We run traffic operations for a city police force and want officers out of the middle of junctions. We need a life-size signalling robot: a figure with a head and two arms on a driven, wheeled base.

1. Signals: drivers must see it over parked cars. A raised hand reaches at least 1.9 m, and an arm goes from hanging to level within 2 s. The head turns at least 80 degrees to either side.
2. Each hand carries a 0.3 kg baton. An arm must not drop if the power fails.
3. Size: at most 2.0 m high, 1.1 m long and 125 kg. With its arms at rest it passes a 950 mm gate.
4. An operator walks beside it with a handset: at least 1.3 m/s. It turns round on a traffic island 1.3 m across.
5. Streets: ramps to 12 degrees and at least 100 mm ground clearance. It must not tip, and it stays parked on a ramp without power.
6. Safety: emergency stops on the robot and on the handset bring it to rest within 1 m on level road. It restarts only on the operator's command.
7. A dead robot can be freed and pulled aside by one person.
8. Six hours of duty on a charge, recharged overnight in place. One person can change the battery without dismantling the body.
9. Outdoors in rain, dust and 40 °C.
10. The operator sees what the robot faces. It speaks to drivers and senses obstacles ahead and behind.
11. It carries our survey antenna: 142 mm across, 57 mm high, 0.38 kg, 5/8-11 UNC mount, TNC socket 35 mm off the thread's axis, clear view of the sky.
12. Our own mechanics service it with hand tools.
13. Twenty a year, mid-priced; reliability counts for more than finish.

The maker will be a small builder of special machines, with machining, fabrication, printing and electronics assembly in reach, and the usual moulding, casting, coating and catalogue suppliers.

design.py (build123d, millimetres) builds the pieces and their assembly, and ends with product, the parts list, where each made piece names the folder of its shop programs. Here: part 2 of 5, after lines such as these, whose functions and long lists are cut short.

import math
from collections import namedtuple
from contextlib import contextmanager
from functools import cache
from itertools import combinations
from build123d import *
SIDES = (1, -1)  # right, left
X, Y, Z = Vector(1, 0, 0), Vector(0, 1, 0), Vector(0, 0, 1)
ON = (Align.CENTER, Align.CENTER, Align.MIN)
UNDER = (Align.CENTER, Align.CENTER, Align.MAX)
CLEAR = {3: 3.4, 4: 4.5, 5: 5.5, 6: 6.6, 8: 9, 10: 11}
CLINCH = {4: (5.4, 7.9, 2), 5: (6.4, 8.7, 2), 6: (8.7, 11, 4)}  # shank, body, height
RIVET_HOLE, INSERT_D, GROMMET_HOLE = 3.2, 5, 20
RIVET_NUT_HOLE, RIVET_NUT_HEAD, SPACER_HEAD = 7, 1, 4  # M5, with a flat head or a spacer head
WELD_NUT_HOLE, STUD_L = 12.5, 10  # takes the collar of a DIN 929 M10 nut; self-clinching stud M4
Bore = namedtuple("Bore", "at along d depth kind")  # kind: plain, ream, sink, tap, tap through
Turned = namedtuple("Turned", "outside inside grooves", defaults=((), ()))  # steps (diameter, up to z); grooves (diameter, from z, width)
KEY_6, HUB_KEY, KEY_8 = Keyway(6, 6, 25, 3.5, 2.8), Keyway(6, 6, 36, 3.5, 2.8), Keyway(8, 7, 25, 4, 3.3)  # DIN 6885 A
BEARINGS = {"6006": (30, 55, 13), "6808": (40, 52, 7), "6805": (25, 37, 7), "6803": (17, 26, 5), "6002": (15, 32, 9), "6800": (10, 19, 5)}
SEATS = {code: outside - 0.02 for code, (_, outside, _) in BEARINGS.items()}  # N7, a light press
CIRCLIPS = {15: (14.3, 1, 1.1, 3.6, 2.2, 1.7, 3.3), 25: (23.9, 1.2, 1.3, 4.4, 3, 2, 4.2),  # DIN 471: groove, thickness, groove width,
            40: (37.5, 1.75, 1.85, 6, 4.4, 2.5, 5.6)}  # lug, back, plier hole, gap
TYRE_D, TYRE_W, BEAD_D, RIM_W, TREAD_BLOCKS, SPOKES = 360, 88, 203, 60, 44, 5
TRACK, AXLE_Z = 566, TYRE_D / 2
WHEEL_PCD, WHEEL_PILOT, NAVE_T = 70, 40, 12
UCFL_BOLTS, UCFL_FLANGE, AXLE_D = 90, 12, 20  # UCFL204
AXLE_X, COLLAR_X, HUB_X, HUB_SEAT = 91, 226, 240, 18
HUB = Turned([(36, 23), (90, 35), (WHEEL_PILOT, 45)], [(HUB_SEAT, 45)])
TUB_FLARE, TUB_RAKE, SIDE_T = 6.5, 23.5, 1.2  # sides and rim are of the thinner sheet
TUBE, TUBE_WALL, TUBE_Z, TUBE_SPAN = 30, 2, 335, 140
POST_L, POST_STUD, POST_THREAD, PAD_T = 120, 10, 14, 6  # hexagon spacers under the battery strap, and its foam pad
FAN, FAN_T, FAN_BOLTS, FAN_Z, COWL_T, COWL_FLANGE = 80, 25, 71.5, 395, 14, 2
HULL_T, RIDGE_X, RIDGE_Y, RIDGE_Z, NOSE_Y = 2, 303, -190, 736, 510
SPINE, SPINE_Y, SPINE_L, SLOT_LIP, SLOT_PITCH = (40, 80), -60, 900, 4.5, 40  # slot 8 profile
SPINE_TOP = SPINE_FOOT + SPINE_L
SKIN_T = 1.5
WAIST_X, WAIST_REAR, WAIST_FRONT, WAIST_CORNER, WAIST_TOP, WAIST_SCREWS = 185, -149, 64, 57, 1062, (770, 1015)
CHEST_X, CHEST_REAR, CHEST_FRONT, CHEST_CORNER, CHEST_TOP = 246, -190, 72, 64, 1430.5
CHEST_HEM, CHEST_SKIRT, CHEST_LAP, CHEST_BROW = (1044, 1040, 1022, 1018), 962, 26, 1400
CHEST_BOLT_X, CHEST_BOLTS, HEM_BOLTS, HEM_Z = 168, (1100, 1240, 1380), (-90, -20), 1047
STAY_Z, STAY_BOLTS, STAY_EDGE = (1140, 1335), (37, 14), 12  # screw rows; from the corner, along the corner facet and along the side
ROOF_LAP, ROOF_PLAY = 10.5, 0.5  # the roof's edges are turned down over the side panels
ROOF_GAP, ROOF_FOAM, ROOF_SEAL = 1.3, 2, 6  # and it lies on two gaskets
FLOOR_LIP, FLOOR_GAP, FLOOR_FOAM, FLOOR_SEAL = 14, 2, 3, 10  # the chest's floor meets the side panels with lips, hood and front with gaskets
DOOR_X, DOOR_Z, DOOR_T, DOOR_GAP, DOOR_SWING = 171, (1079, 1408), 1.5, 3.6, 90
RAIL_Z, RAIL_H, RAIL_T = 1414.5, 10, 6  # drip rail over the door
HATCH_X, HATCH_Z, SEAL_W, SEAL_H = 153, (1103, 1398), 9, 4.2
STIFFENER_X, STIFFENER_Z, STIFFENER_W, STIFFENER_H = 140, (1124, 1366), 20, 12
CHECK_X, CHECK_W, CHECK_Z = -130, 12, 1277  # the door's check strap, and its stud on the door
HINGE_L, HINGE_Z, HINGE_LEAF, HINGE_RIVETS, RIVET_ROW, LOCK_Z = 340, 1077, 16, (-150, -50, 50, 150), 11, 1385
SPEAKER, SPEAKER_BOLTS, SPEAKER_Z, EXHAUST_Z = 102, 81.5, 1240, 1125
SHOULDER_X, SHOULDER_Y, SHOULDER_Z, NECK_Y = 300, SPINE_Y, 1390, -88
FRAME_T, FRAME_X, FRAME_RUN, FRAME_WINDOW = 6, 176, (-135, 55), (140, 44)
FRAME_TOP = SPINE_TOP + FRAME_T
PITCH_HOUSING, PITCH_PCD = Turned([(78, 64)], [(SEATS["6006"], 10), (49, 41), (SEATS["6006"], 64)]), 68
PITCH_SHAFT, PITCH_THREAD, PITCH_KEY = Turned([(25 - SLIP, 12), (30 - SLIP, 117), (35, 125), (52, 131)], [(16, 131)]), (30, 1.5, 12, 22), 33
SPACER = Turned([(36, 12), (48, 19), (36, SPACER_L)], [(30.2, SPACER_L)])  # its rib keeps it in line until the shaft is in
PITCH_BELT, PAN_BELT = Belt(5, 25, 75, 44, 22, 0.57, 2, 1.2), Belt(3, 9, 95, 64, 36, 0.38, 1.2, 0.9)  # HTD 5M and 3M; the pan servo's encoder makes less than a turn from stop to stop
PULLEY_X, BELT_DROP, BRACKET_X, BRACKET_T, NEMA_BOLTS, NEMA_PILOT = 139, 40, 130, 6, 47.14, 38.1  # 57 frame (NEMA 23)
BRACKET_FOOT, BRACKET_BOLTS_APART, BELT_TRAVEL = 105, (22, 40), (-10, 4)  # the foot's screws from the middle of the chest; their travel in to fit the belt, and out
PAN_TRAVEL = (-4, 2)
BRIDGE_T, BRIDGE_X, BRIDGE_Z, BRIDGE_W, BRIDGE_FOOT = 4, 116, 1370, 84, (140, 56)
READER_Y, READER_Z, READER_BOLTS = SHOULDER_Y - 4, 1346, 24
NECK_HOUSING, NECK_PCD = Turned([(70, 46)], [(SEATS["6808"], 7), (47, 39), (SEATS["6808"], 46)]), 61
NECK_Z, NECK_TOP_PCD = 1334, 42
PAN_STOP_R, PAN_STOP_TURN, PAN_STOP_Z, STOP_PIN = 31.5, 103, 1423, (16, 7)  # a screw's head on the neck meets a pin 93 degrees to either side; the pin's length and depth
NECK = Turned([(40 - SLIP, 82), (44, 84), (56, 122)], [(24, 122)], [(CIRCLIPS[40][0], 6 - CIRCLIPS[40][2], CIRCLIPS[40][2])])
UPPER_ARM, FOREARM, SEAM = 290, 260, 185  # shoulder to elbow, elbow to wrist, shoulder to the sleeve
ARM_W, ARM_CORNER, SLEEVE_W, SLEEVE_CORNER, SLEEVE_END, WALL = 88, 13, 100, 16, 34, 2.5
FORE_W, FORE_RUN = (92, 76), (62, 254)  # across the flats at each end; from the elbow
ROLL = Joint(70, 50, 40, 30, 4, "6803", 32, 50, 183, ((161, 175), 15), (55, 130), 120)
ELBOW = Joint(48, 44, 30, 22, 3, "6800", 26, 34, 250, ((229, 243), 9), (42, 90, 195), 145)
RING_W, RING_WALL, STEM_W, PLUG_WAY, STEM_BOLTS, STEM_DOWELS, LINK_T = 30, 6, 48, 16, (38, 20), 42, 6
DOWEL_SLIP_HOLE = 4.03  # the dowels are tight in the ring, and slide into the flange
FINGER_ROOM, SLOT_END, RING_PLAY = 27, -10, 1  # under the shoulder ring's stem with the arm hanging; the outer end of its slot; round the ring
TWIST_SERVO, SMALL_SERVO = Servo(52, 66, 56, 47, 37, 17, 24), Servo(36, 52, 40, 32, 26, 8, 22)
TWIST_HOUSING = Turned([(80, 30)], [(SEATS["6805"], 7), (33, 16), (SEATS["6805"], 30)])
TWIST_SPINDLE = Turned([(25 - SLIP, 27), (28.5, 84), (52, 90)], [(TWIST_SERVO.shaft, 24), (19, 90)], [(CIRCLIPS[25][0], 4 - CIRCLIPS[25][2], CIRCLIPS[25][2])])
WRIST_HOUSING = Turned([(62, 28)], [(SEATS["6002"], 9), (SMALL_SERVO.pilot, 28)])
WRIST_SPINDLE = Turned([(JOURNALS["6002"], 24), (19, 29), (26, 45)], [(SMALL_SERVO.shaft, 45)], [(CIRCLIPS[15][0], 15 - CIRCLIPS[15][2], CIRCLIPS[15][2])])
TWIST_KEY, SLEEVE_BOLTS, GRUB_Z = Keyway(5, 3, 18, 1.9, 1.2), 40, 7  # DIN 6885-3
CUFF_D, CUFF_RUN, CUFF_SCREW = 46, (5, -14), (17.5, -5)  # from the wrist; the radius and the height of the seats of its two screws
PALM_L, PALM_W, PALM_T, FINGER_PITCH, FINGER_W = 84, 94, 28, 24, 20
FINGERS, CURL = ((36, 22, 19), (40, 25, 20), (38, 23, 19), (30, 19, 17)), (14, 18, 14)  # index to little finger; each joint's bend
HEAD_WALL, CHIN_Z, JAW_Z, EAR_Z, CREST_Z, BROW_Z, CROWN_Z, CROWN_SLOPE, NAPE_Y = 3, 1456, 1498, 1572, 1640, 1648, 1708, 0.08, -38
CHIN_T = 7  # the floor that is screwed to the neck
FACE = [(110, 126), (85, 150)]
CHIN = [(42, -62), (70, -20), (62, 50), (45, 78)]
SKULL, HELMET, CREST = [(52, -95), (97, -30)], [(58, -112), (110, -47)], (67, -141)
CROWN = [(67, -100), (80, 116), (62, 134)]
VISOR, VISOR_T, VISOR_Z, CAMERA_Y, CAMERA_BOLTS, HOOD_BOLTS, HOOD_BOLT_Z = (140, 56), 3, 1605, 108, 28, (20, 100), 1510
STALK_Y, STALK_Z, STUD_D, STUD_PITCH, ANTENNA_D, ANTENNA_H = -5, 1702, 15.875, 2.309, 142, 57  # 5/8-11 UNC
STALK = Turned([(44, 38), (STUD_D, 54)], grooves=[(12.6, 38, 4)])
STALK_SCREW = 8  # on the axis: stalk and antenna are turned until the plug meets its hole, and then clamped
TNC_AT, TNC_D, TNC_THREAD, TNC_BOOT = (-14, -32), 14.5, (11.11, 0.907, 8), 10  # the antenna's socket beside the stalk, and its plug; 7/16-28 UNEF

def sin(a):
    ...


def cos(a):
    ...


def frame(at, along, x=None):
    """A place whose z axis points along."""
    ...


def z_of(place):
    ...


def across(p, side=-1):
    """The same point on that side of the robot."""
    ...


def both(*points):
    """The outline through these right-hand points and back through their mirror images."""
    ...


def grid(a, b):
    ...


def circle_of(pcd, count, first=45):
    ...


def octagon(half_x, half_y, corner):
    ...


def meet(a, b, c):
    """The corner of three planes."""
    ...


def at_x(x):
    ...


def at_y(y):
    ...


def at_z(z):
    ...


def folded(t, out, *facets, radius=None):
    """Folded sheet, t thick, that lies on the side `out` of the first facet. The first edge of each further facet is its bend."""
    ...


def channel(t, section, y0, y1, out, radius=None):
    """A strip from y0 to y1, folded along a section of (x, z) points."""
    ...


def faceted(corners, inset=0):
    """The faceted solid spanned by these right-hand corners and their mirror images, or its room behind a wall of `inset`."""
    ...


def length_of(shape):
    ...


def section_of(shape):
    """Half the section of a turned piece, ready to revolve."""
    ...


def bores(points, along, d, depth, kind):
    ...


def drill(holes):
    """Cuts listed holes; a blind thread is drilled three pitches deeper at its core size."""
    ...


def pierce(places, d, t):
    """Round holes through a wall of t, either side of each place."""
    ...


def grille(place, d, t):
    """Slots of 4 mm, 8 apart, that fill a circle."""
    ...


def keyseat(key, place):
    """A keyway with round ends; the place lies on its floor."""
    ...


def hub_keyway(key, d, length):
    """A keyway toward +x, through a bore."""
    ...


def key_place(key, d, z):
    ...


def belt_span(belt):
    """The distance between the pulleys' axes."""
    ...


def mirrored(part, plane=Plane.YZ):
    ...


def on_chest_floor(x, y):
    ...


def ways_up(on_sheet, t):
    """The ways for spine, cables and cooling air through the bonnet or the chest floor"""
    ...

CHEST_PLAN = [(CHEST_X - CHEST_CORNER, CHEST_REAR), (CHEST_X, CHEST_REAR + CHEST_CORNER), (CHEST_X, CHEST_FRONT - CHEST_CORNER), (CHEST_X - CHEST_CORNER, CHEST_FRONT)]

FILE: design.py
BACK_Y, FRONT_Y = CHEST_REAR - SKIN_T, CHEST_FRONT + SKIN_T  # the inside of the hood and of the front panel
PANEL_X = CHEST_PLAN[0][0] + 1
SPEAKER_PLACE, EXHAUST_PLACE = frame((0, FRONT_Y, SPEAKER_Z), Y, X), frame((0, FRONT_Y, EXHAUST_Z), Y, X)


def chest_screws(y, sides=SIDES, heights=CHEST_BOLTS):
    return [frame((s * CHEST_BOLT_X, y, z), Y * math.copysign(1, y)) for s in sides for z in heights]


def hem_screws(side, x):
    return [frame((side * x, y, HEM_Z), X * side) for y in HEM_BOLTS]


def cheek_screws(side, x):
    return [frame((side * x, SHOULDER_Y + y, SHOULDER_Z), X * side) for _, y in grid(0, PITCH_PCD)]


STAY_CORNER, STAY_WAYS = Vector(*CHEST_PLAN[1]), [(-X - Y).normalized(), Y]


def stay_screws(side, inset=0, count=3):
    places = [(STAY_CORNER + way * reach + Z * z, out) for z in STAY_Z[::-1] for way, reach, out in zip(STAY_WAYS, STAY_BOLTS, ((X - Y).normalized(), X))]
    return [frame(across(p - out * inset, side), across(out, side)) for p, out in places[:count]]


def make_corner_stay():
    """Stiffens a side panel where the arm passes; turned over, it fits the left side"""
    low, high = STAY_CORNER + Z * (STAY_Z[0] - STAY_EDGE), STAY_CORNER + Z * (STAY_Z[1] + STAY_EDGE)
    with BuildPart() as stay:
        add(folded(SKIN_T, Y - X, *([low, high, high + way * (reach + STAY_EDGE), low + way * (reach + STAY_EDGE)] for way, reach in zip(STAY_WAYS, STAY_BOLTS))))
        pierce(stay_screws(1, count=4), CLINCH[4][0], SKIN_T)
    return stay.part


def make_chest_floor():
    """Closes the chest round the waist; its flanges are the skirt under the side panels."""
    inset = SKIN_T * math.tan(math.radians(22.5))
    b, c = (Vector(CHEST_X - SKIN_T, y, WAIST_TOP) for y in (CHEST_PLAN[1][1] + inset, CHEST_PLAN[2][1] - inset))
    a, d = b + (X + Y) * (BACK_Y + FLOOR_GAP + SKIN_T - b.Y), c + (Y - X) * (FRONT_Y - FLOOR_GAP - c.Y)
    drop, lip = Z * (WAIST_TOP - CHEST_SKIRT), Z * FLOOR_LIP
    side = [b + Y, c - Y, c - Y - drop, Vector(b.X, SHOULDER_Y - 10, CHEST_SKIRT), b + Y - Z * 20]

    def flange(start, end, relief, depth):
        along = (end - start).normalized()
        return [start + along, end - along * relief, end - along * relief - depth, start + along - depth]
    flanges = [[across(p, s) for p in loop] for s in SIDES for loop in (side, flange(c, d, 4, drop), flange(b, a, 1, lip))]
    with BuildPart() as floor:
        add(folded(SKIN_T, Z, both(a, b, c, d), *flanges, flange(a, across(a), 1, lip)))
        ways_up(on_chest_floor, SKIN_T)
        pierce([p for s in SIDES for p in hem_screws(s, CHEST_X)], CLINCH[4][0], SKIN_T)
    return floor.part


def make_floor_gasket():
    """Lies between the laps of the side panels, so that the fan draws only filtered air"""
    with BuildPart() as gasket:
        with BuildSketch():
            Rectangle(2 * (CHEST_PLAN[0][0] - CHEST_LAP - ROOF_PLAY), FLOOR_SEAL)
        extrude(amount=FLOOR_FOAM)
    return gasket.part


@cache
def make_right_chest_side():
    plan = [(CHEST_PLAN[0][0] - CHEST_LAP, CHEST_REAR), *CHEST_PLAN, (CHEST_PLAN[3][0] - CHEST_LAP, CHEST_FRONT)]
    posts = [[(x, y, hem), (x, y, CHEST_TOP - ROOF_GAP)] for (x, y), hem in zip(plan, (CHEST_HEM[0], *CHEST_HEM, CHEST_HEM[-1]))]
    with BuildPart() as side:
        add(folded(SKIN_T, X, *(posts[a] + posts[b][::-1] for a, b in ((2, 3), (2, 1), (1, 0), (3, 4), (4, 5)))))
        pierce([frame((CHEST_X, SHOULDER_Y, SHOULDER_Z), X)], BEARINGS["6006"][1] + 1, SKIN_T)
        pierce(hem_screws(1, CHEST_X) + cheek_screws(1, CHEST_X) + stay_screws(1), CLEAR[4], SKIN_T)
        pierce(chest_screws(CHEST_REAR, [1]) + chest_screws(CHEST_FRONT, [1]) + chest_screws(CHEST_FRONT, [1], [CHEST_BROW + 14]), CLINCH[4][0], SKIN_T)
    return side.part


def make_left_chest_side():
    return mirrored(make_right_chest_side())


def rivet_places(leaf, y):
    return [frame((x, y, HINGE_Z + (2 * leaf - 1) * RIVET_ROW), -Y) for x in HINGE_RIVETS]


def make_chest_hood():
    """Back, roof and brow of the chest; the roof's edges hang down over the side panels and shed the rain."""
    out = SKIN_T + ROOF_PLAY
    x, corner = CHEST_X + out, CHEST_CORNER + out + SKIN_T - math.sqrt(2) * out
    top = [Vector(px, py, CHEST_TOP) for px, py in ((x - corner, BACK_Y), (x, BACK_Y + corner), (x, FRONT_Y - corner), (x - corner, FRONT_Y))]
    flaps = [both((PANEL_X, y, CHEST_TOP), (PANEL_X, y, z)) for y, z in ((BACK_Y, CHEST_HEM[0]), (FRONT_Y, CHEST_BROW))]
    edges = [(a + (b - a).normalized() * 2, b - (b - a).normalized() * 2) for a, b in zip(top, top[1:])]
    laps = [[across(p, s) for p in (a, b, b - Z * ROOF_LAP, a - Z * ROOF_LAP)] for s in SIDES for a, b in edges]
    with BuildPart() as hood:
        add(folded(SKIN_T, Z, both(*top), *(flap[-1:] + flap[:-1] for flap in flaps), *laps))
        with BuildSketch(Plane.XZ.offset(-BACK_Y)):
            with Locations((0, sum(HATCH_Z) / 2)):
                RectangleRounded(2 * HATCH_X, HATCH_Z[1] - HATCH_Z[0], 8)
        extrude(amount=SKIN_T, mode=Mode.SUBTRACT)
        pierce([Pos(0, NECK_Y, CHEST_TOP)], NECK.outside[-1][0] + 3, SKIN_T)
        pierce(chest_screws(BACK_Y) + chest_screws(FRONT_Y, heights=[CHEST_BROW + 14]), CLEAR[4], SKIN_T)
        pierce(rivet_places(0, BACK_Y), RIVET_HOLE, SKIN_T)
        pierce(CHECK_STUDS[:1], 4, SKIN_T)
    return hood.part


def make_roof_gasket():
    """Lies on the top edge of a side panel; turned round, it fits the left side"""
    with BuildPart() as gasket:
        with BuildSketch():
            plan = Polygon(*octagon(CHEST_X, (CHEST_FRONT - CHEST_REAR) / 2, CHEST_CORNER), align=None, mode=Mode.PRIVATE)
            offset(plan, amount=SKIN_T, mode=Mode.ADD)
            offset(plan, amount=SKIN_T - ROOF_SEAL, mode=Mode.SUBTRACT)
            split(bisect_by=at_x(CHEST_PLAN[0][0] - 8))
        extrude(amount=ROOF_FOAM)
    return gasket.part


def make_chest_front():
    """Its top edge is bent in and up behind the brow, so that rain runs out over it"""
    x, top = CHEST_PLAN[3][0] - CHEST_LAP - 0.5, CHEST_BROW - 3
    lip = both((x, FRONT_Y, top), (x, FRONT_Y - 15 * sin(35), top + 15 * cos(35)))
    with BuildPart() as front:
        add(folded(SKIN_T, Y, both((PANEL_X, FRONT_Y, CHEST_SKIRT), (PANEL_X, FRONT_Y, top)), lip[-1:] + lip[:-1]))
        for place, d, bolts in ((SPEAKER_PLACE, SPEAKER - 14, SPEAKER_BOLTS), (EXHAUST_PLACE, FAN - 4, FAN_BOLTS)):
            grille(place, d, SKIN_T)
            pierce([place * Pos(p) for p in grid(bolts, bolts)], CLEAR[4], SKIN_T)
        pierce(chest_screws(FRONT_Y), CLEAR[4], SKIN_T)
    return front.part


BACK_FACE = BACK_Y - SKIN_T
DOOR_Y = BACK_FACE - DOOR_GAP  # the door's inside
CHECK_STUDS = [frame((CHECK_X, y, z), Y, X) for y, z in ((BACK_FACE, RAIL_Z), (DOOR_Y, CHECK_Z))]  # their flush heads lie under the drip rail and the door


def make_drip_rail():
    with BuildPart() as rail:
        with BuildSketch():
            RectangleRounded(2 * DOOR_X, RAIL_H, 2)
        extrude(amount=RAIL_T)
    return rail.part


def make_back_door():
    with BuildPart() as door:
        with BuildSketch(Plane.XZ.offset(-DOOR_Y)):
            with Locations((0, sum(DOOR_Z) / 2)):
                RectangleRounded(2 * DOOR_X, DOOR_Z[1] - DOOR_Z[0], 3)
        extrude(amount=DOOR_T)
        with BuildSketch(Plane.XZ.offset(-DOOR_Y)):
            with Locations((0, LOCK_Z)):
                Circle(16.2 / 2)
                Rectangle(13.7, 20, mode=Mode.INTERSECT)  # the flats of a 16 mm cam lock
        extrude(amount=DOOR_T, mode=Mode.SUBTRACT)
        pierce(rivet_places(1, DOOR_Y), RIVET_HOLE, DOOR_T)
    return door.part


def make_door_stiffener():
    """A shallow frame that keeps the door flat on its gasket"""
    w, h = STIFFENER_X, (STIFFENER_Z[1] - STIFFENER_Z[0]) / 2
    corners = both((w, -h, 0), (w, h, 0))
    edges = [(a + (b - a).normalized() * 4, b - (b - a).normalized() * 4) for a, b in zip(corners, corners[1:] + corners[:1])]
    with BuildPart() as stiffener:
        add(folded(SKIN_T, Z, corners, *([a, b, b + Z * STIFFENER_H, a + Z * STIFFENER_H] for a, b in edges)))
        with BuildSketch():
            RectangleRounded(2 * (w - STIFFENER_W), 2 * (h - STIFFENER_W), 20)
        extrude(amount=SKIN_T, mode=Mode.SUBTRACT)
        pierce([Pos(CHECK_X, sum(STIFFENER_Z) / 2 - CHECK_Z)], 4, SKIN_T)
    return stiffener.part


# ======== Shoulder frame, pitch drives and neck ========

PITCH_MOTOR = Vector(0, SHOULDER_Y + belt_span(PITCH_BELT) * cos(BELT_DROP), SHOULDER_Z - belt_span(PITCH_BELT) * sin(BELT_DROP))
BRACKET_SCREWS = [(BRACKET_FOOT + x, y) for x, y in grid(*BRACKET_BOLTS_APART)]
BRIDGE_SCREWS = [(x, NECK_Y + y) for x, y in grid(2 * BRIDGE_FOOT[0], BRIDGE_FOOT[1])]
PAN_X = belt_span(PAN_BELT)


def housing_screws(side, x):
    return [frame((side * x, SHOULDER_Y + y, SHOULDER_Z + z), X * -side) for y, z in circle_of(PITCH_PCD, 4)]


def make_shoulder_frame():
    top, (y0, y1) = CHEST_TOP - 3, FRAME_RUN
    cheek = [(y0, FRAME_TOP), (y1, FRAME_TOP), (y1, FRAME_TOP + 40), (SHOULDER_Y + 36, top), (SHOULDER_Y - 36, top), (y0, FRAME_TOP + 40)]
    with BuildPart() as shoulders:
        add(folded(FRAME_T, -Z, both((FRAME_X, y0, FRAME_TOP), (FRAME_X, y1, FRAME_TOP)), *([(s * FRAME_X, y, z) for y, z in cheek] for s in SIDES), radius=1.5 * FRAME_T))
        pierce([frame((s * FRAME_X, SHOULDER_Y, SHOULDER_Z), X) for s in SIDES], BEARINGS["6006"][1] + 0.2, FRAME_T)
        drill(FRAME_HOLES)
        with BuildSketch(at_z(SPINE_TOP)):
            with Locations(*[(0, SPINE_Y + y) for _, y in grid(0, SLOT_PITCH)]):
                Circle(CLEAR[8] / 2)
            with Locations(*BRIDGE_SCREWS):
                Circle(6 / 2)
            with Locations(*[(s * x, PITCH_MOTOR.Y + sum(BELT_TRAVEL) / 2 + y) for s in SIDES for x, y in BRACKET_SCREWS]):
                SlotCenterToCenter(BELT_TRAVEL[1] - BELT_TRAVEL[0], CLEAR[6], rotation=90)  # the belt is tightened here
            with Locations((0, PITCH_MOTOR.Y)):
                RectangleRounded(*FRAME_WINDOW, 10)  # the aerials' leads pass here
        extrude(amount=FRAME_T, mode=Mode.SUBTRACT)
    return shoulders.part


FRAME_HOLES = [Bore(p.position, z_of(p), CLEAR[5], FRAME_T, "plain") for s in SIDES for p in housing_screws(s, FRAME_X + FRAME_T)]
PITCH_HOUSING_HOLES = (bores([(x, y, 0) for x, y in circle_of(PITCH_PCD, 4)], Z, 5, 12, "tap")
                       + bores([(x, y, length_of(PITCH_HOUSING)) for x, y in grid(0, PITCH_PCD)], -Z, 4, 9, "tap"))


def turned(shape, holes):
    with BuildPart() as piece:
        revolve(section_of(shape), Axis.Z)
        drill(holes)
    return piece.part


def make_pitch_housing():
    return turned(PITCH_HOUSING, PITCH_HOUSING_HOLES)


def make_bearing_spacer():
    return turned(SPACER, [])


def flange_holes(shape):
    """Four screws and two dowels, for the stem of a joint ring."""
    end, t = length_of(shape), length_of(shape) - shape.outside[-2][1]
    return bores([(x, y, end) for x, y in grid(*STEM_BOLTS)], -Z, CLEAR[4], t, "plain") + bores([(x, y, end) for x, y in grid(STEM_DOWELS, 0)], -Z, DOWEL_SLIP_HOLE, t, "ream")


PITCH_SHAFT_HOLES = flange_holes(PITCH_SHAFT)
PITCH_KEYSEAT = key_place(KEY_8, PITCH_SHAFT.outside[1][0], PITCH_KEY)
KEY_RUN_OUT = 27  # the keyway is open to the shaft's end: with the nut undone the arm slides out, and leaves key and pulley behind
PITCH_KEYWAY = (KEY_8._replace(length=KEY_8.length + KEY_RUN_OUT), PITCH_KEYSEAT * Pos(-KEY_RUN_OUT / 2, 0))


def make_pitch_shaft():
    with BuildPart() as shaft:
        revolve(section_of(PITCH_SHAFT), Axis.Z)
        keyseat(*PITCH_KEYWAY)
        drill(PITCH_SHAFT_HOLES)
    return shaft.part


MOTOR_RISE = PITCH_MOTOR.Z - FRAME_TOP
MOTOR_BRACKET_HOLES = (bores([(x, y, 0) for x, y in BRACKET_SCREWS], Z, 6, BRACKET_T, "tap through")
                       + bores([(BRACKET_X + BRACKET_T, y, MOTOR_RISE + z) for y, z in grid(NEMA_BOLTS, NEMA_BOLTS)], -X, CLEAR[5], BRACKET_T, "plain"))


def make_motor_bracket():
    x, half, heel = BRACKET_X + BRACKET_T, 33, BRACKET_FOOT - 22
    with BuildPart() as bracket:
        add(folded(BRACKET_T, -X, [(x, -half, 0), (x, half, 0), (x, half, MOTOR_RISE + half), (x, -half, MOTOR_RISE + half)],
                   [(x, -half, 0), (x, half, 0), (heel, half, 0), (heel, -half, 0)]))
        pierce([frame((x, 0, MOTOR_RISE), X)], NEMA_PILOT + 0.3, BRACKET_T)
        drill(MOTOR_BRACKET_HOLES)
    return bracket.part


def reader_screws(side, x):
    return [frame((side * x, READER_Y + y, READER_Z), X * -side) for _, y in grid(0, READER_BOLTS)]


def make_neck_bridge():
    half = [(BRIDGE_FOOT[0] + 12, FRAME_TOP), (BRIDGE_X - BRIDGE_T, FRAME_TOP), (BRIDGE_X - BRIDGE_T, BRIDGE_Z - BRIDGE_T)]
    with BuildPart() as bridge:
        add(channel(BRIDGE_T, half + [(-x, z) for x, z in half[::-1]], NECK_Y - BRIDGE_W / 2, NECK_Y + BRIDGE_W / 2, Z, 5))
        with BuildSketch(at_z(BRIDGE_Z)):
            with Locations((0, NECK_Y)):
                Circle(48 / 2)
                with Locations(*circle_of(NECK_PCD, 4)):
                    Circle(CLEAR[4] / 2)
            with Locations((PAN_X + sum(PAN_TRAVEL) / 2, NECK_Y)):
                SlotCenterToCenter(PAN_TRAVEL[1] - PAN_TRAVEL[0], SMALL_SERVO.pilot + 0.4)
                with Locations(*grid(SMALL_SERVO.bolts, SMALL_SERVO.bolts)):
                    SlotCenterToCenter(PAN_TRAVEL[1] - PAN_TRAVEL[0], 4)  # the belt is tightened here
        extrude(amount=-BRIDGE_T, mode=Mode.SUBTRACT)
        pierce([Pos(x, y, FRAME_TOP) for x, y in BRIDGE_SCREWS], CLINCH[5][0], BRIDGE_T)
        with BuildSketch(Plane.YZ):
            with Locations((READER_Y, READER_Z)), Locations(*grid(READER_BOLTS, 0)):
                SlotCenterToCenter(3, CLEAR[4], rotation=90)  # the encoders' air gap is set here
        extrude(amount=BRIDGE_X, both=True, mode=Mode.SUBTRACT)
    return bridge.part


STOP_PINS = [(s * PAN_STOP_R * sin(PAN_STOP_TURN), -PAN_STOP_R * cos(PAN_STOP_TURN)) for s in SIDES]
STOP_SCREW = Vector(0, -NECK.outside[-1][0] / 2, PAN_STOP_Z - NECK_Z)
NECK_HOUSING_HOLES = (bores([(x, y, 0) for x, y in circle_of(NECK_PCD, 4)], Z, 4, 10, "tap")
                      + bores([(x, y, length_of(NECK_HOUSING)) for x, y in STOP_PINS], -Z, 4, STOP_PIN[1], "ream"))
NECK_HOLES = bores([(x, y, length_of(NECK)) for x, y in circle_of(NECK_TOP_PCD, 4)], -Z, 4, 10, "tap") + bores([STOP_SCREW], Y, 4, 10, "tap")


def make_neck_housing():
    return turned(NECK_HOUSING, NECK_HOUSING_HOLES)


def make_neck():
    return turned(NECK, NECK_HOLES)


# ======== Arm frame: the shoulder roll and the elbow are one design in two sizes ========

def collar_screws(joint):
    return circle_of(joint.case + RING_WALL, 6, 30)


def ring_holes(joint):
    return (bores([(x, y, RING_W / 2) for x, y in collar_screws(joint)], -Z, 3, 8, "tap")
            + bores([(-joint.reach, y, z) for y, z in grid(*STEM_BOLTS)], X, 4, 10, "tap")
            + bores([(-joint.reach, y, z) for y, z in grid(STEM_DOWELS, 0)], X, 4, 7, "ream")
            + bores([(-joint.reach, 0, 0)], X, PLUG_WAY, joint.reach - joint.case / 2 + 2, "plain")  # the bus comes out of the shaft; a slotted socket tightens its plug here
            + bores([(6 - joint.reach, 0, RING_W / 2)], -Z, 4, RING_W, "plain"))  # drain


def ring_outline(joint):
    with BuildSketch() as outline:
        Circle(joint.case / 2 + RING_WALL)
        Rectangle(joint.reach, STEM_W + 2, align=(Align.MAX, Align.CENTER))
        fillet([v for v in outline.vertices() if v.X > 1 - joint.reach and abs(abs(v.Y) - STEM_W / 2 - 1) < 0.01], 6)
    return outline.sketch


def joint_ring(joint):
    """Holds an actuator's case on the flange of the shaft before it"""
    with BuildPart() as ring:
        extrude(ring_outline(joint), amount=RING_W / 2, both=True)
        Cylinder(joint.case / 2, RING_W, mode=Mode.SUBTRACT)
        chamfer([e for e in ring.edges().filter_by(GeomType.CIRCLE).group_by(Axis.Z)[-1] if abs(e.radius - joint.case / 2) < 0.01], 0.3)
        drill(ring_holes(joint))
    return ring.part


def make_shoulder_ring():
    return joint_ring(ROLL)


def make_elbow_ring():
    return joint_ring(ELBOW)


def end_screws(joint):
    return [(x, y) for x in joint.end_bolts[0] for y in (-joint.end_bolts[1], joint.end_bolts[1])]


def link_holes(joint, driven):
    holes = bores([(x, y, LINK_T) for x, y in end_screws(joint)], -Z, CLEAR[4], LINK_T, "sink")
    holes += bores([(x, 0, LINK_T) for x in joint.cover_bolts], -Z, 4, LINK_T, "tap through")
    return holes + (bores([(x, y, LINK_T) for x, y in circle_of(joint.pcd, 6, 0)], -Z, CLEAR[joint.screw], LINK_T, "sink") if driven else [])


def link_pilot(joint):
    return joint.pcd / 2 - 1


def link_plate(joint, driven):
    """A side of a link, outer face up: on the actuator's flange, or on the bearing opposite"""
    first, last = joint.cover_bolts[-2] + 12, joint.cover_bolts[-1] - 12
    with BuildPart() as plate:
        with BuildSketch():
            Circle(joint.plate_w / 2)
            Rectangle(joint.plate_l, joint.plate_w, align=(Align.MIN, Align.CENTER))
            with Locations(((first + last) / 2, 0)):
                SlotOverall(last - first, joint.plate_w - 18, mode=Mode.SUBTRACT)
            Circle(link_pilot(joint) / 2 + 0.1 if driven else BEARINGS[joint.idler][1] / 2 - 1.5, mode=Mode.SUBTRACT)
        extrude(amount=LINK_T)
        if not driven:
            Cylinder(SEATS[joint.idler] / 2, BEARINGS[joint.idler][2], align=ON, mode=Mode.SUBTRACT)
            Cone(SEATS[joint.idler] / 2 + 0.3, SEATS[joint.idler] / 2, 0.3, align=ON, mode=Mode.SUBTRACT)
        drill(link_holes(joint, driven))
    return plate.part


def make_upper_drive_plate():
    return link_plate(ROLL, True)


def make_upper_idler_plate():
    return link_plate(ROLL, False)


def make_forearm_drive_plate():
    return link_plate(ELBOW, True)


def make_forearm_idler_plate():
    return link_plate(ELBOW, False)


def housing_holes(shape, joint, servo):
    holes = bores([(x, y, length_of(shape)) for x, y in grid(servo.bolts, servo.bolts)], -Z, 3, 7 if joint is ROLL else 6, "tap")
    return holes + [Bore(Vector(x, s * joint.gap, joint.plate_l - z), Y * -s, 4, 7, "tap") for s in SIDES for z, x in end_screws(joint)]


TWIST_HOUSING_HOLES = housing_holes(TWIST_HOUSING, ROLL, TWIST_SERVO)
WRIST_HOUSING_HOLES = housing_holes(WRIST_HOUSING, ELBOW, SMALL_SERVO) + bores([(ELBOW.gap, 0, 24 - GRUB_Z)], -X, 6, 14, "plain")  # reaches the set screw


def link_housing(shape, joint, holes):
    """The bearing block that ends a link, between its two plates"""
    with BuildPart() as housing:
        revolve(section_of(shape), Axis.Z)
        Box(2 * joint.gap, 2 * joint.gap, length_of(shape), align=ON, mode=Mode.INTERSECT)
        drill(holes)
    return housing.part


def make_twist_housing():
    return link_housing(TWIST_HOUSING, ROLL, TWIST_HOUSING_HOLES)


def make_wrist_housing():
    return link_housing(WRIST_HOUSING, ELBOW, WRIST_HOUSING_HOLES)


TWIST_SPINDLE_HOLES = flange_holes(TWIST_SPINDLE) + bores([(x, y, length_of(TWIST_SPINDLE)) for x, y in grid(0, SLEEVE_BOLTS)], -Z, 4, 6, "tap through")
SPIGOT_D, WRIST_Z = WRIST_SPINDLE.outside[-1][0], WRIST_SPINDLE.outside[-2][1] + CUFF_RUN[0]  # the hand's cuff goes over the spindle's last step
WRIST_SPINDLE_HOLES = ([Bore(Vector(s * SPIGOT_D / 2, 0, WRIST_Z - CUFF_SCREW[1]), X * -s, 4, (SPIGOT_D - SMALL_SERVO.shaft) / 2 + 0.6, "tap through") for s in SIDES]
                       + bores([(WRIST_SPINDLE.outside[0][0] / 2, 0, GRUB_Z)], -X, 4, 4.5, "tap through"))


def make_twist_spindle():
    with BuildPart() as spindle:
        revolve(section_of(TWIST_SPINDLE), Axis.Z)
        hub_keyway(TWIST_KEY, *TWIST_SPINDLE.inside[0])
        drill(TWIST_SPINDLE_HOLES)
    return spindle.part


def make_wrist_spindle():
    return turned(WRIST_SPINDLE, WRIST_SPINDLE_HOLES)


# ======== Arm covers, hands and head: sintered nylon ========

@cache
def make_drive_side_cover():
    """Half of the upper arm, drawn about the shoulder with the arm hanging.

    The shoulder ring swings in a walled slot over the top and fills it; both ends of the slot stay a finger's room from the ring's stem."""
    def slot(wall):
        floor, back = -STEM_W / 2 - 1 - FINGER_ROOM - wall, wall - ROLL.plate_w / 2 - WALL - 0.5
        with BuildSketch(Plane.XZ) as outline:
            Polygon((-ARM_W, floor), (back, floor), (back, SLOT_END - wall), (ARM_W, SLOT_END - wall), (ARM_W, ARM_W), (-ARM_W, ARM_W), align=None)
        return extrude(outline.sketch, amount=RING_W / 2 + RING_PLAY + wall, both=True, mode=Mode.PRIVATE)

    def body(inset):
        h, c = ARM_W / 2 - inset, ARM_CORNER - 0.6 * inset
        top = [(0.414 * h, h), (h, 0.414 * h), (h, 1 - SEAM - 10 * bool(inset))]
        return faceted([(x, s * (h - c), z) for x, z in top for s in SIDES] + [(k * x, s * h, k * z if z > 0 else z) for x, z in top for s in SIDES for k in [1 - c / h]])
    with BuildPart() as cover:
        add(body(0))
        add(body(WALL) - slot(WALL), mode=Mode.SUBTRACT)
        add(slot(0), mode=Mode.SUBTRACT)
        Cylinder(ROLL.case / 2 + RING_WALL + RING_PLAY, RING_W + 16, rotation=(90, 0, 0), mode=Mode.SUBTRACT)
        split(bisect_by=at_y(0.2))
        with Locations(*[frame((0, ROLL.gap + LINK_T, -z), Y) for z in ROLL.cover_bolts]):
            cover_boss(ARM_W / 2 - ROLL.gap - LINK_T)
    return cover.part


def cover_boss(height):
    """A boss from a link's plate out to the skin, with its screw's head sunk."""
    Cylinder(7, height - WALL / 2, align=ON)
    Cylinder(CLEAR[4] / 2, height + 3, align=ON, mode=Mode.SUBTRACT)
    with Locations((0, 0, WALL)):
        Cylinder(4.3, height + 3, align=ON, mode=Mode.SUBTRACT)


def make_idler_side_cover():
    return mirrored(make_drive_side_cover(), Plane.XZ)


SLEEVE_TOP, SLEEVE_WEB = UPPER_ARM - SEAM - 0.5, ELBOW.reach + 6


def make_elbow_sleeve():
    """Drawn about the elbow; it turns with the twist joint and is open in front for the forearm."""
    h = SLEEVE_W / 2
    with BuildPart() as sleeve:
        for z, less in ((-SLEEVE_END, 0), (SLEEVE_TOP - 4, 0), (SLEEVE_TOP, 4)):
            with BuildSketch(at_z(z)):
                Polygon(*octagon(h - less, h - less, SLEEVE_CORNER - 0.6 * less), align=None)
        loft(ruled=True)
        with BuildSketch(at_z(-SLEEVE_END)):
            Polygon(*octagon(h - WALL, h - WALL, SLEEVE_CORNER - 0.6 * WALL), align=None)
        extrude(amount=SLEEVE_END + SLEEVE_TOP - 5, mode=Mode.SUBTRACT)
        pierce([Pos(0, 0, SLEEVE_TOP)], 70, 6)
        with BuildSketch(at_z(SLEEVE_WEB)):  # the web that is screwed to the spindle's flange
            Polygon(*octagon(h - 1, h - 1, SLEEVE_CORNER), align=None)
            with Locations((0, 9)):
                Rectangle(SLEEVE_W, SLEEVE_W, align=(Align.CENTER, Align.MIN), mode=Mode.SUBTRACT)
            Circle(TWIST_SPINDLE.outside[1][0] / 2 + 0.4, mode=Mode.SUBTRACT)
            with Locations(*grid(*STEM_BOLTS[::-1])):
                Circle(4.2, mode=Mode.SUBTRACT)
            with Locations(*grid(SLEEVE_BOLTS, 0)):
                Circle(CLEAR[4] / 2, mode=Mode.SUBTRACT)
        extrude(amount=3)
        with BuildSketch(Plane.YZ):
            front = h - SLEEVE_CORNER - 1
            Polygon((h + 1, SLEEVE_TOP - 15), (front, SLEEVE_TOP - 15), (front, -14), (front - 20, -SLEEVE_END), (front - 20, -h), (h + 1, -h), align=None)
        extrude(amount=SLEEVE_W, both=True, mode=Mode.SUBTRACT)
    return sleeve.part


def make_forearm_root():
    """The knuckle between sleeve and forearm cover, drawn about the elbow."""
    x, end = ELBOW.gap + LINK_T, FORE_RUN[0] - 0.5
    def body(inset):
        h, low = FORE_W[0] / 2 - 1 - inset, -end - 2 * bool(inset)
        ring = [(px, py, z) for px, py in octagon(h, h, 0.586 * h) if px > 0 for z in (low, 2 - end)]
        neck = [(x + 0.3 + WALL - inset, py, z) for py, z in ((inset - 35, 12), (inset - 35, -40), (28 - inset, -40), (28 - inset, 12))]
        return faceted(ring + neck)
    with BuildPart() as root:
        add(body(0))
        add(body(WALL), mode=Mode.SUBTRACT)
        with Locations((0, -30, -48)):
            Box(2 * x + 0.6, 90, 70, align=(Align.CENTER, Align.MIN, Align.MIN), mode=Mode.SUBTRACT)  # open to the elbow ring
        with Locations((0, 0, -12)):
            Box(2 * x + 0.6, SLEEVE_W, 30, align=ON, mode=Mode.SUBTRACT)
        for side in SIDES:
            with Locations(frame((side * x, 0, -ELBOW.cover_bolts[0]), X * side)):
                cover_boss(FORE_W[0] / 2 - x - 4.5)
    return root.part


def fore_half(z):
    """Half the forearm's width so far below the elbow."""
    return (FORE_W[0] + (FORE_W[1] - FORE_W[0]) * (z - FORE_RUN[0]) / (FORE_RUN[1] - FORE_RUN[0])) / 2


def make_forearm_cover():
    """Half of the eight-sided forearm; two of them close round the link."""
    with BuildPart() as cover:
        for inset, end, mode in ((0, FORE_RUN[1], Mode.ADD), (WALL, FORE_RUN[1] - WALL, Mode.SUBTRACT)):
            for z in (FORE_RUN[0], end):
                with BuildSketch(at_z(-z)):
                    RegularPolygon(fore_half(z) - inset, 8, major_radius=False, rotation=22.5)
            loft(ruled=True, mode=mode)
        pierce([Pos(0, 0, -FORE_RUN[1])], WRIST_SPINDLE.outside[1][0] + 3, WALL)
        split(bisect_by=at_x(0.2))
        for z in ELBOW.cover_bolts[1:]:
            with Locations(frame((ELBOW.gap + LINK_T, 0, -z), X)):
                cover_boss(fore_half(z) - ELBOW.gap - LINK_T)
    return cover.part


def digit(root, lengths, bends, width):
    """A finger from its root: knuckle barrels with straight phalanges between them, each narrower than the last, and a round tip."""
    place = root
    for length, bend in zip(lengths, bends):
        place = place * Rot(0, bend, 0)
        with Locations(place):
            Cylinder(width / 2, width, rotation=(90, 0, 0))
        with BuildSketch(Plane(place)) as section:
            Polygon(*octagon(width / 2 - 1, width / 2 - 0.6, 4), align=None)
        extrude(section.sketch, amount=length, dir=-z_of(place))
        place, width = place * Pos(0, 0, -length), width - 1
    with Locations(place):
        Sphere(width / 2 + 0.8)


CUFF_SCREWS = [frame((0, s * CUFF_SCREW[0], CUFF_SCREW[1]), Y * s) for s in SIDES]


@cache
def make_right_hand():
    """Drawn from the wrist, fingers down, thumb forward, palm toward -x; two screws in the cuff take it off from outside."""
    with BuildPart() as hand:
        rod(CUFF_D, *CUFF_RUN[::-1])
        for z, thick, wide in ((-10, 30, 44), (-36, PALM_T + 4, PALM_W - 12), (-PALM_L + 12, PALM_T, PALM_W), (-PALM_L, PALM_T - 5, PALM_W)):
            with BuildSketch(at_z(z)):
                Polygon(*octagon(thick / 2, wide / 2, 6), align=None)
        loft(ruled=True)
        for k, lengths in enumerate(FINGERS):
            digit(Pos(0, (1.5 - k) * FINGER_PITCH, -PALM_L), lengths, CURL, FINGER_W)
        digit(Pos(-8, 30, -36) * Rot(0, 0, 25) * Rot(62, 0, 0), (36, 26), (0, 10), FINGER_W + 3)
        rod(SPIGOT_D + 0.2, WRIST_Z - length_of(WRIST_SPINDLE), CUFF_RUN[0], Mode.SUBTRACT)
        with Locations(*CUFF_SCREWS):
            Cylinder(CLEAR[4] / 2, CUFF_SCREW[0], mode=Mode.SUBTRACT)
            Cylinder(4, CUFF_D / 2, align=ON, mode=Mode.SUBTRACT)
    return hand.part


def make_left_hand():
    return mirrored(make_right_hand())


def level(plan, *heights):
    return [(x, y, z) for x, y in plan for z in heights]


def crown(plan):
    return [(x, y, CROWN_Z - CROWN_SLOPE * (y - CREST[1])) for x, y in plan]


@cache
def head_shell():
    """The whole hollow head, drawn about the neck's axis: chin, skull, helmet and crest."""
    tiers = [level(CHIN, CHIN_Z) + level(SKULL + FACE, JAW_Z, BROW_Z),
             level(HELMET + FACE, EAR_Z, BROW_Z) + crown(CROWN),
             level([CREST, HELMET[1]], CREST_Z) + level(HELMET[1:], BROW_Z) + crown([CREST, CROWN[0]])]
    outside, inside = ([faceted(tier, inset) for tier in tiers] for inset in (0, HEAD_WALL))
    return outside[0].fuse(*outside[1:]).cut(inside[0].split(at_z(CHIN_Z + CHIN_T), Keep.TOP), *inside[1:]).clean()


CHEEK = Plane((*FACE[0], 0), z_dir=(FACE[0][1] - SKULL[1][1], SKULL[1][0] - FACE[0][0], 0))
CAMERA_PLACE = frame((0, CAMERA_Y, VISOR_Z), Y, X)


def hood_screws(side, inset=0):
    return [frame(across(meet(CHEEK, at_y(y), at_z(HOOD_BOLT_Z)) - CHEEK.z_dir * inset, side), across(CHEEK.z_dir, side), Z) for y in HOOD_BOLTS]


def jaw_room(gap):
    return Solid.make_box(400, 400, 100, Plane((-200, NAPE_Y - gap, JAW_Z + 1 + gap - 100)))


def make_jaw():
    """The lower shell: it is screwed on the neck and carries the camera and the hood."""
    with BuildPart() as jaw:
        add(head_shell() & jaw_room(0))
        with BuildSketch(Plane.YZ):  # camera post
            Polygon((40, CHIN_Z + 1), (70, CHIN_Z + 1), (CAMERA_Y, CHIN_Z + 34), (CAMERA_Y, VISOR_Z + 22), (CAMERA_Y - 5, VISOR_Z + 22), (CAMERA_Y - 5, VISOR_Z - 25), align=None)
            Polygon((52, CHIN_Z + 10), (66, CHIN_Z + 10), (CAMERA_Y - 6, CHIN_Z + 40), (CAMERA_Y - 6, VISOR_Z - 45), align=None, mode=Mode.SUBTRACT)
        extrude(amount=20, both=True)
        pierce([CAMERA_PLACE * Pos(p) for p in grid(CAMERA_BOLTS, 0)], CLEAR[4], 5)
        with Locations(*[p for side in SIDES for p in hood_screws(side, HEAD_WALL + 0.1)]):  # lugs inside the hood
            with Locations((-4, 0, 0)):
                Box(22, 14, 9, align=UNDER)
            Cylinder(INSERT_D / 2, 9, align=UNDER, mode=Mode.SUBTRACT)
        pierce([Pos(0, 0, CHIN_Z)], NECK.inside[0][0], CHIN_T)
        pierce([Pos(x, y, CHIN_Z) for x, y in circle_of(NECK_TOP_PCD, 4)], CLEAR[4], CHIN_T)
    return jaw.part


STALK_SEAT = 12

def make_head_hood():
    with BuildPart() as hood:
        add(head_shell() - jaw_room(0.3))
        with Locations((0, STALK_Y, STALK_Z)):
            Cylinder(STALK.outside[0][0] / 2 + 1, STALK_SEAT, align=UNDER)
            with Locations(TNC_AT):
                Cylinder(TNC_D / 2 + 2, STALK_SEAT, align=UNDER)
                Cylinder(TNC_BOOT / 2 + 0.1, STALK_SEAT, align=UNDER, mode=Mode.SUBTRACT)  # the boot of the antenna's plug closes it
        pierce([Pos(0, STALK_Y, STALK_Z)], CLEAR[STALK_SCREW], STALK_SEAT)
        with Locations(frame((0, FACE[1][1], VISOR_Z), -Y, X)):  # the window and its ledge
            Box(VISOR[0] + 6, VISOR[1] + 6, VISOR_T + 2, align=ON)
            Box(VISOR[0] + 0.6, VISOR[1] + 0.6, VISOR_T, align=ON, mode=Mode.SUBTRACT)
            Box(VISOR[0] - 10, VISOR[1] - 10, VISOR_T + 2, align=ON, mode=Mode.SUBTRACT)
        pierce([p for side in SIDES for p in hood_screws(side)], CLEAR[4], HEAD_WALL)
    return hood.part


def make_visor():
    with BuildPart() as visor:
        with BuildSketch():
            RectangleRounded(*VISOR, 2)
        extrude(amount=VISOR_T)
    return visor.part


STALK_HOLES = bores([(0, 0, 0)], Z, STALK_SCREW, 16, "tap")


def make_antenna_stalk():
    return turned(STALK, STALK_HOLES)


# ======== Bought parts ========

STANDARDS = {"Cap screw": "ISO4762", "Button screw": "ISO7380", "Sunk screw": "ISO10642", "Hex bolt": "ISO4017", "Set screw": "ISO4026"}
HEADS = {"Cap screw": {3: (5.5, 3), 4: (7, 4), 5: (8.5, 5), 6: (10, 6), 8: (13, 8)}, "Button screw": {4: (7.6, 2.2), 5: (9.5, 2.75)},
         "Sunk screw": {3: (6.72, 1.86), 4: (8.96, 2.48)}, "Hex bolt": {8: (13, 5.3), 10: (16, 6.4)}}
WASHERS, LOCK_NUTS = {4: (4.3, 9, 0.8), 5: (5.3, 10, 1), 6: (6.4, 12, 1.6), 8: (8.4, 16, 1.6)}, {3: (5.5, 4), 4: (7, 5)}


def hexagon(flats, z, height, mode=Mode.ADD):
    with BuildSketch(at_z(z)) as section:
        RegularPolygon(flats / 2, 6, major_radius=False)
    extrude(section.sketch, amount=height, mode=mode)


def rod(d, z0, z1, mode=Mode.ADD):
    with Locations((0, 0, z0)):
        Cylinder(d / 2, z1 - z0, align=ON, mode=mode)


@cache
def make_screw(kind, d, length):
    head, h = HEADS[kind][d] if kind in HEADS else (d, 0)
    with BuildPart() as screw:
        rod(d, -length, 0)
        if kind == "Hex bolt":
            hexagon(head, 0, h)
        elif kind == "Cap screw":
            rod(head, 0, h)
            hexagon(0.75 * d, h, -0.55 * h, Mode.SUBTRACT)
        elif kind == "Button screw":
            with BuildSketch(Plane.XZ):
                with BuildLine():
                    Polyline((0.45 * d, h), (0, h), (0, 0), (head / 2, 0), (head / 2, 0.4))
                    RadiusArc((head / 2, 0.4), (0.45 * d, h), -d)
                make_face()
            revolve(axis=Axis.Z)
            hexagon(0.6 * d, h, -0.6 * h, Mode.SUBTRACT)
        else:
            if kind == "Sunk screw":
                Cone(d / 2, head / 2, h, align=UNDER)
            hexagon(0.55 * d, 0, -0.4 * d, Mode.SUBTRACT)
    return screw.part


@cache
def make_ring(bore, outside, height, start=0):
    """Washers, inserts and plain rings."""
    with BuildPart() as ring:
        rod(outside, start, start + height)
        rod(bore, start, start + height, Mode.SUBTRACT)
    return ring.part


@cache
def make_nut(d, flats, height):
    with BuildPart() as nut:
        hexagon(flats, 0, height)
        rod(d, 0, height, Mode.SUBTRACT)
    return nut.part


@cache
def make_clinch_nut(d):
    shank, body, height = CLINCH[d]
    with BuildPart() as nut:
        rod(body, 0, height)
        rod(shank, -0.9, 0)
        rod(d, -0.9, height, Mode.SUBTRACT)
    return nut.part


@cache
def make_weld_nut():
    with BuildPart() as nut:
        hexagon(17, 0, 8)
        rod(WELD_NUT_HOLE - 0.1, -1.15, 0)
        rod(10, -1.15, 8, Mode.SUBTRACT)
    return nut.part


@cache
def make_clinch_stud():
    with BuildPart() as stud:
        rod(4, 0, STUD_L)
        rod(4.08, 0, SKIN_T)
        chamfer(stud.edges().group_by(Axis.Z)[-1], 0.4)
    return stud.part


@cache
def make_battery_post():
    with BuildPart() as post:
        hexagon(10, 0, POST_L)
        rod(6, -POST_STUD, 0)
        rod(6, POST_L - POST_THREAD, POST_L, Mode.SUBTRACT)
    return post.part


RIVET_NUT_THREAD = (-3.5, -9)
RIVET_NUTS = {"Rivet nut M5": (RIVET_NUT_HEAD, TUBE_WALL), "Deck rivet nut": (SPACER_HEAD, HULL_T), "Side rivet nut": (SPACER_HEAD, SIDE_T)}  # head and wall


@cache
def make_rivet_nut(head, wall):
    """M5 with a closed end, as set."""
    with BuildPart() as nut:
        rod(10, 0, head)
        rod(RIVET_NUT_HOLE, -14.5, 0)
        rod(9.5, -wall - 1.2, -wall)
        rod(5, -13, 0, Mode.SUBTRACT)
        rod(5.6, RIVET_NUT_THREAD[0], head, Mode.SUBTRACT)
    return nut.part


GROMMET_BORE, GROMMET_FLANGE = 15, (25, 2)


@cache
def make_grommet(t):
    d, h = GROMMET_FLANGE
    with BuildPart() as grommet:
        for z in (0, -t - h):
            rod(d, z, z + h)
        fillet(grommet.edges(), 0.4 * h)
        rod(GROMMET_HOLE, -t, 0)
        rod(GROMMET_BORE, -t - h, h, Mode.SUBTRACT)
        fillet([e for e in grommet.edges().filter_by(GeomType.CIRCLE) if abs(e.radius - GROMMET_BORE / 2) < 0.01], 0.2 * h)
    return grommet.part


CLIP_D, CLIP_W, CLIP_T, CLIP_LINER, CLIP_SCREW, CLIP_END = 13, 12, 0.8, 1.5, 14, 20  # the last two from the bundle's axis
CLIP_EYE, CLIP_LEGS = CLIP_D / 2 + CLIP_LINER + CLIP_T, 2 * CLIP_T + 0.2


@cache
def make_clip_band():
    """A P-clip, drawn closed; the bundle runs along y."""
    r, bend, upper = CLIP_EYE - CLIP_T / 2, 1.5 + CLIP_T / 2, CLIP_LEGS - CLIP_T / 2
    fall = math.degrees(math.asin((CLIP_EYE - upper - bend) / (r + bend)))
    knee = (r + bend) * cos(fall)
    with BuildPart() as band:
        with BuildLine(Plane.XZ) as path:
            Line((CLIP_END, CLIP_T / 2), (0, CLIP_T / 2))
            CenterArc((0, CLIP_EYE), r, -90, -270 - fall)
            CenterArc((knee, upper + bend), bend, 180 - fall, 90 + fall)
            Line((knee, upper), (CLIP_END, upper))
        with BuildSketch(Plane((CLIP_END, 0, CLIP_T / 2), Y, -X)):
            Rectangle(CLIP_W, CLIP_T)
        sweep(path=path.line)
        pierce([Pos(CLIP_SCREW, 0)], 5.3, CLIP_LEGS)
        fillet(band.edges().filter_by(Axis.Z).group_by(Axis.X)[-1], 0.4 * CLIP_W)
    return band.part


@cache
def make_clip_liner():
    with BuildPart() as liner:
        with BuildSketch(Plane.YZ) as channel:
            with Locations((0, CLIP_LINER / 2)):
                Rectangle(CLIP_W + 2.4, 2 * CLIP_T + CLIP_LINER)
            with Locations((0, CLIP_T / 2)):
                Rectangle(CLIP_W + 0.1, CLIP_T + 0.1, mode=Mode.SUBTRACT)
            with Locations((0, -0.5)):
                Rectangle(CLIP_W - 4, 1.2, mode=Mode.SUBTRACT)
        extrude(amount=6.21)
        revolve(channel.sketch, axis=Axis((0, 0, CLIP_EYE), Y), revolution_arc=290)
        split(bisect_by=Plane.XY)
    return liner.part


def make_v_ring():
    """VA 55, stretched onto the neck from its free bore of 49; bore and lip are drawn a little into what they press on."""
    r, grip = NECK.outside[-1][0] / 2, 0.7
    with BuildPart() as ring:
        with BuildSketch(Plane.XZ):
            Polygon((r - grip, 7), (r - grip, 1.2), (r + 4.6, -0.4), (r + 5.2, 0.4), (r + 1.6, 2.2), (r + 5, 2.6), (r + 5, 7), align=None)
        revolve(axis=Axis.Z)
    return ring.part


@cache
def make_slot_nut():
    with BuildPart() as nut:
        Box(22, 13.5, 5.2, align=UNDER)
        Box(22, 7.8, 1.2, align=ON)
        rod(6, -6, 2, Mode.SUBTRACT)
        with Locations((7, 0, -5.2)):
            Sphere(2.5)  # the sprung ball bears on the slot's floor, and keeps the nut where it is put
    return nut.part


@cache
def make_rivet(grip):
    with BuildPart() as rivet:
        with BuildSketch(Plane.XZ):
            with BuildLine():
                Polyline((2.65, 0), (1.5, 0), (1.5, -grip), (2.65, -grip))
                RadiusArc((2.65, -grip), (0, -grip - 1.8), 2.9)
                Line((0, -grip - 1.8), (0, 1.8))
                RadiusArc((0, 1.8), (2.65, 0), 2.9)
            make_face()
        revolve(axis=Axis.Z)
    return rivet.part


@cache
def make_dowel(length):
    return turned(Turned([(4, length)]), [])


def add_key(key, place):
    with BuildSketch(Plane(place)) as outline:
        SlotOverall(key.length, key.width)
    extrude(outline.sketch, amount=key.height)


@cache
def make_key(key):
    with BuildPart() as bar:
        add_key(key, Location())
    return bar.part


@cache
def make_circlip(d):
    groove, t, _, lug, back, hole, gap = CIRCLIPS[d]
    r, eye = groove / 2, gap / 2 + hole
    with BuildPart() as clip:
        with BuildSketch() as flat:
            with Locations((0, 0.2 * back)):
                Circle(r + 0.8 * back)
            with Locations(*[(s * eye, -0.6 * r) for s in SIDES]):
                Rectangle(2 * hole, r + lug, align=(Align.CENTER, Align.MAX))
            Circle(r + lug, mode=Mode.INTERSECT)
            Circle(r, mode=Mode.SUBTRACT)
            Rectangle(gap, r + 2 * lug, align=(Align.CENTER, Align.MAX), mode=Mode.SUBTRACT)
            fillet(flat.vertices(), 0.15 * back)
            with Locations(*[(s * eye, -math.sqrt((r + lug - hole) ** 2 - eye ** 2)) for s in SIDES]):
                Circle(hole / 2, mode=Mode.SUBTRACT)
        extrude(amount=t)
    return clip.part


def race_of(code):
    d, outside, _ = BEARINGS[code]
    return round(d + 0.32 * (outside - d), 1)


@cache
def make_inner_ring(code):
    return turned(Turned([(race_of(code), BEARINGS[code][2])], [(BEARINGS[code][0], BEARINGS[code][2])]), [])


@cache
def make_outer_ring(code):
    return turned(Turned([BEARINGS[code][1:]], [(race_of(code) + 0.5, BEARINGS[code][2])]), [])


UCFL_RING, UCFL_GRUB, UCFL_GRUBS = (28.2, 2.3, 33.3), 28.8, (-60, 60)
UCFL_HOLES = [Bore(way * UCFL_RING[0] / 2 + Z * UCFL_GRUB, -way, 6, 5, "tap through") for way in (Vector(cos(a), sin(a)) for a in UCFL_GRUBS)]


@cache
def make_flange_unit():
    with BuildPart() as unit:
        with BuildSketch():
            with BuildLine():
                Polyline((UCFL_BOLTS / 2 + 4.7, 10.5), (12.3, 27.4), (-12.3, 27.4), (-UCFL_BOLTS / 2 - 4.7, 10.5))
                mirror(about=Plane.XZ)
                for s in SIDES:
                    ThreePointArc((s * (UCFL_BOLTS / 2 + 4.7), 10.5), (s * (UCFL_BOLTS / 2 + 11.5), 0), (s * (UCFL_BOLTS / 2 + 4.7), -10.5))
            make_face()
        extrude(amount=UCFL_FLANGE)
        rod(60, 0, 25.5)
        chamfer(unit.edges().group_by(Axis.Z)[-1], 3)
        rod(UCFL_RING[0] + 0.2, 0, 26, Mode.SUBTRACT)
        pierce([Pos(p) for p in grid(UCFL_BOLTS, 0)], 12, UCFL_FLANGE)
    return unit.part


@cache
def make_flange_unit_ring():
    with BuildPart() as ring:
        rod(*UCFL_RING)
        rod(AXLE_D, 0, UCFL_RING[2], Mode.SUBTRACT)
        drill(UCFL_HOLES)
    return ring.part


@cache
def make_tyre():
    bead, flange, crown, half = BEAD_D / 2, BEAD_D / 2 + 12, TYRE_D / 2, RIM_W / 2
    with BuildPart() as tyre:
        with BuildSketch(Plane.XZ):
            for inset, mode in ((0, Mode.ADD), (6, Mode.SUBTRACT)):
                foot, shoulder = (flange + inset / 2, half - inset), (crown - 13 - inset, TYRE_W / 2 - 6 - inset)
                with BuildLine():
                    Polyline((bead, 0), (bead, half - inset), foot)
                    ThreePointArc(foot, (crown - 38, TYRE_W / 2 - inset), shoulder)
                    mirror(about=Plane.XZ)
                    ThreePointArc(shoulder, (crown - 1.4 * inset, 0), (shoulder[0], -shoulder[1]))
                make_face(mode=mode)
            with Locations(*[(crown - drop, s * z) for s in SIDES for drop, z in ((0.5, 9), (5, 25))]):
                Rectangle(6, 3, mode=Mode.SUBTRACT)
        revolve(axis=Axis.Z)
        groove = [(crown - 3.5, 9), (crown - 7, 22), (crown - 15.5, 36), (crown - 23, 41), (crown - 23, 46), (crown + 2, 46), (crown + 2, 9)]
        with BuildPart(mode=Mode.PRIVATE) as cut:
            with BuildSketch(Plane.XZ):
                Polygon(*groove, align=None)
            extrude(amount=2.5, both=True)
        with Locations(*[Rot(0, 0, (k + 0.5) * 180 / TREAD_BLOCKS) * Rot(180 * k, 0, 0) for k in range(2 * TREAD_BLOCKS)]):
            add(cut.part, mode=Mode.SUBTRACT)
    return tyre.part


NAVE_Z = HUB_X + HUB.outside[1][1] - TRACK / 2


@cache
def make_rim():
    bead, half = BEAD_D / 2, RIM_W / 2
    edge = [(bead - 12, 6), (bead - 5, 12), (bead - 4, half + 5), (bead + 12, half + 5), (bead + 12, half), (bead, half)]
    with BuildPart() as rim:
        with BuildSketch(Plane.XZ):
            Polygon(*edge, *[(r, -z) for r, z in edge[::-1]], align=None)
        revolve(axis=Axis.Z)
        rod(100, NAVE_Z, NAVE_Z + NAVE_T)
        with BuildPart(mode=Mode.PRIVATE) as spoke:
            with BuildSketch(Plane.XZ):
                Polygon((46, NAVE_Z), (bead - 2, -12), (bead - 2, 24), (46, NAVE_Z + NAVE_T + 8), align=None)
            extrude(amount=11, both=True)
        with PolarLocations(0, SPOKES, 18):
            add(spoke.part)
        rod(WHEEL_PILOT + 0.2, -half, half, Mode.SUBTRACT)
        pierce([Pos(p) for p in circle_of(WHEEL_PCD, 4)], CLEAR[8], NAVE_T)
        with Locations(Rot(0, 0, 54) * Pos(bead - 3, 0, 16) * Rot(0, -55, 0)):
            Cylinder(4, 24, align=ON)  # valve
    return rim.part
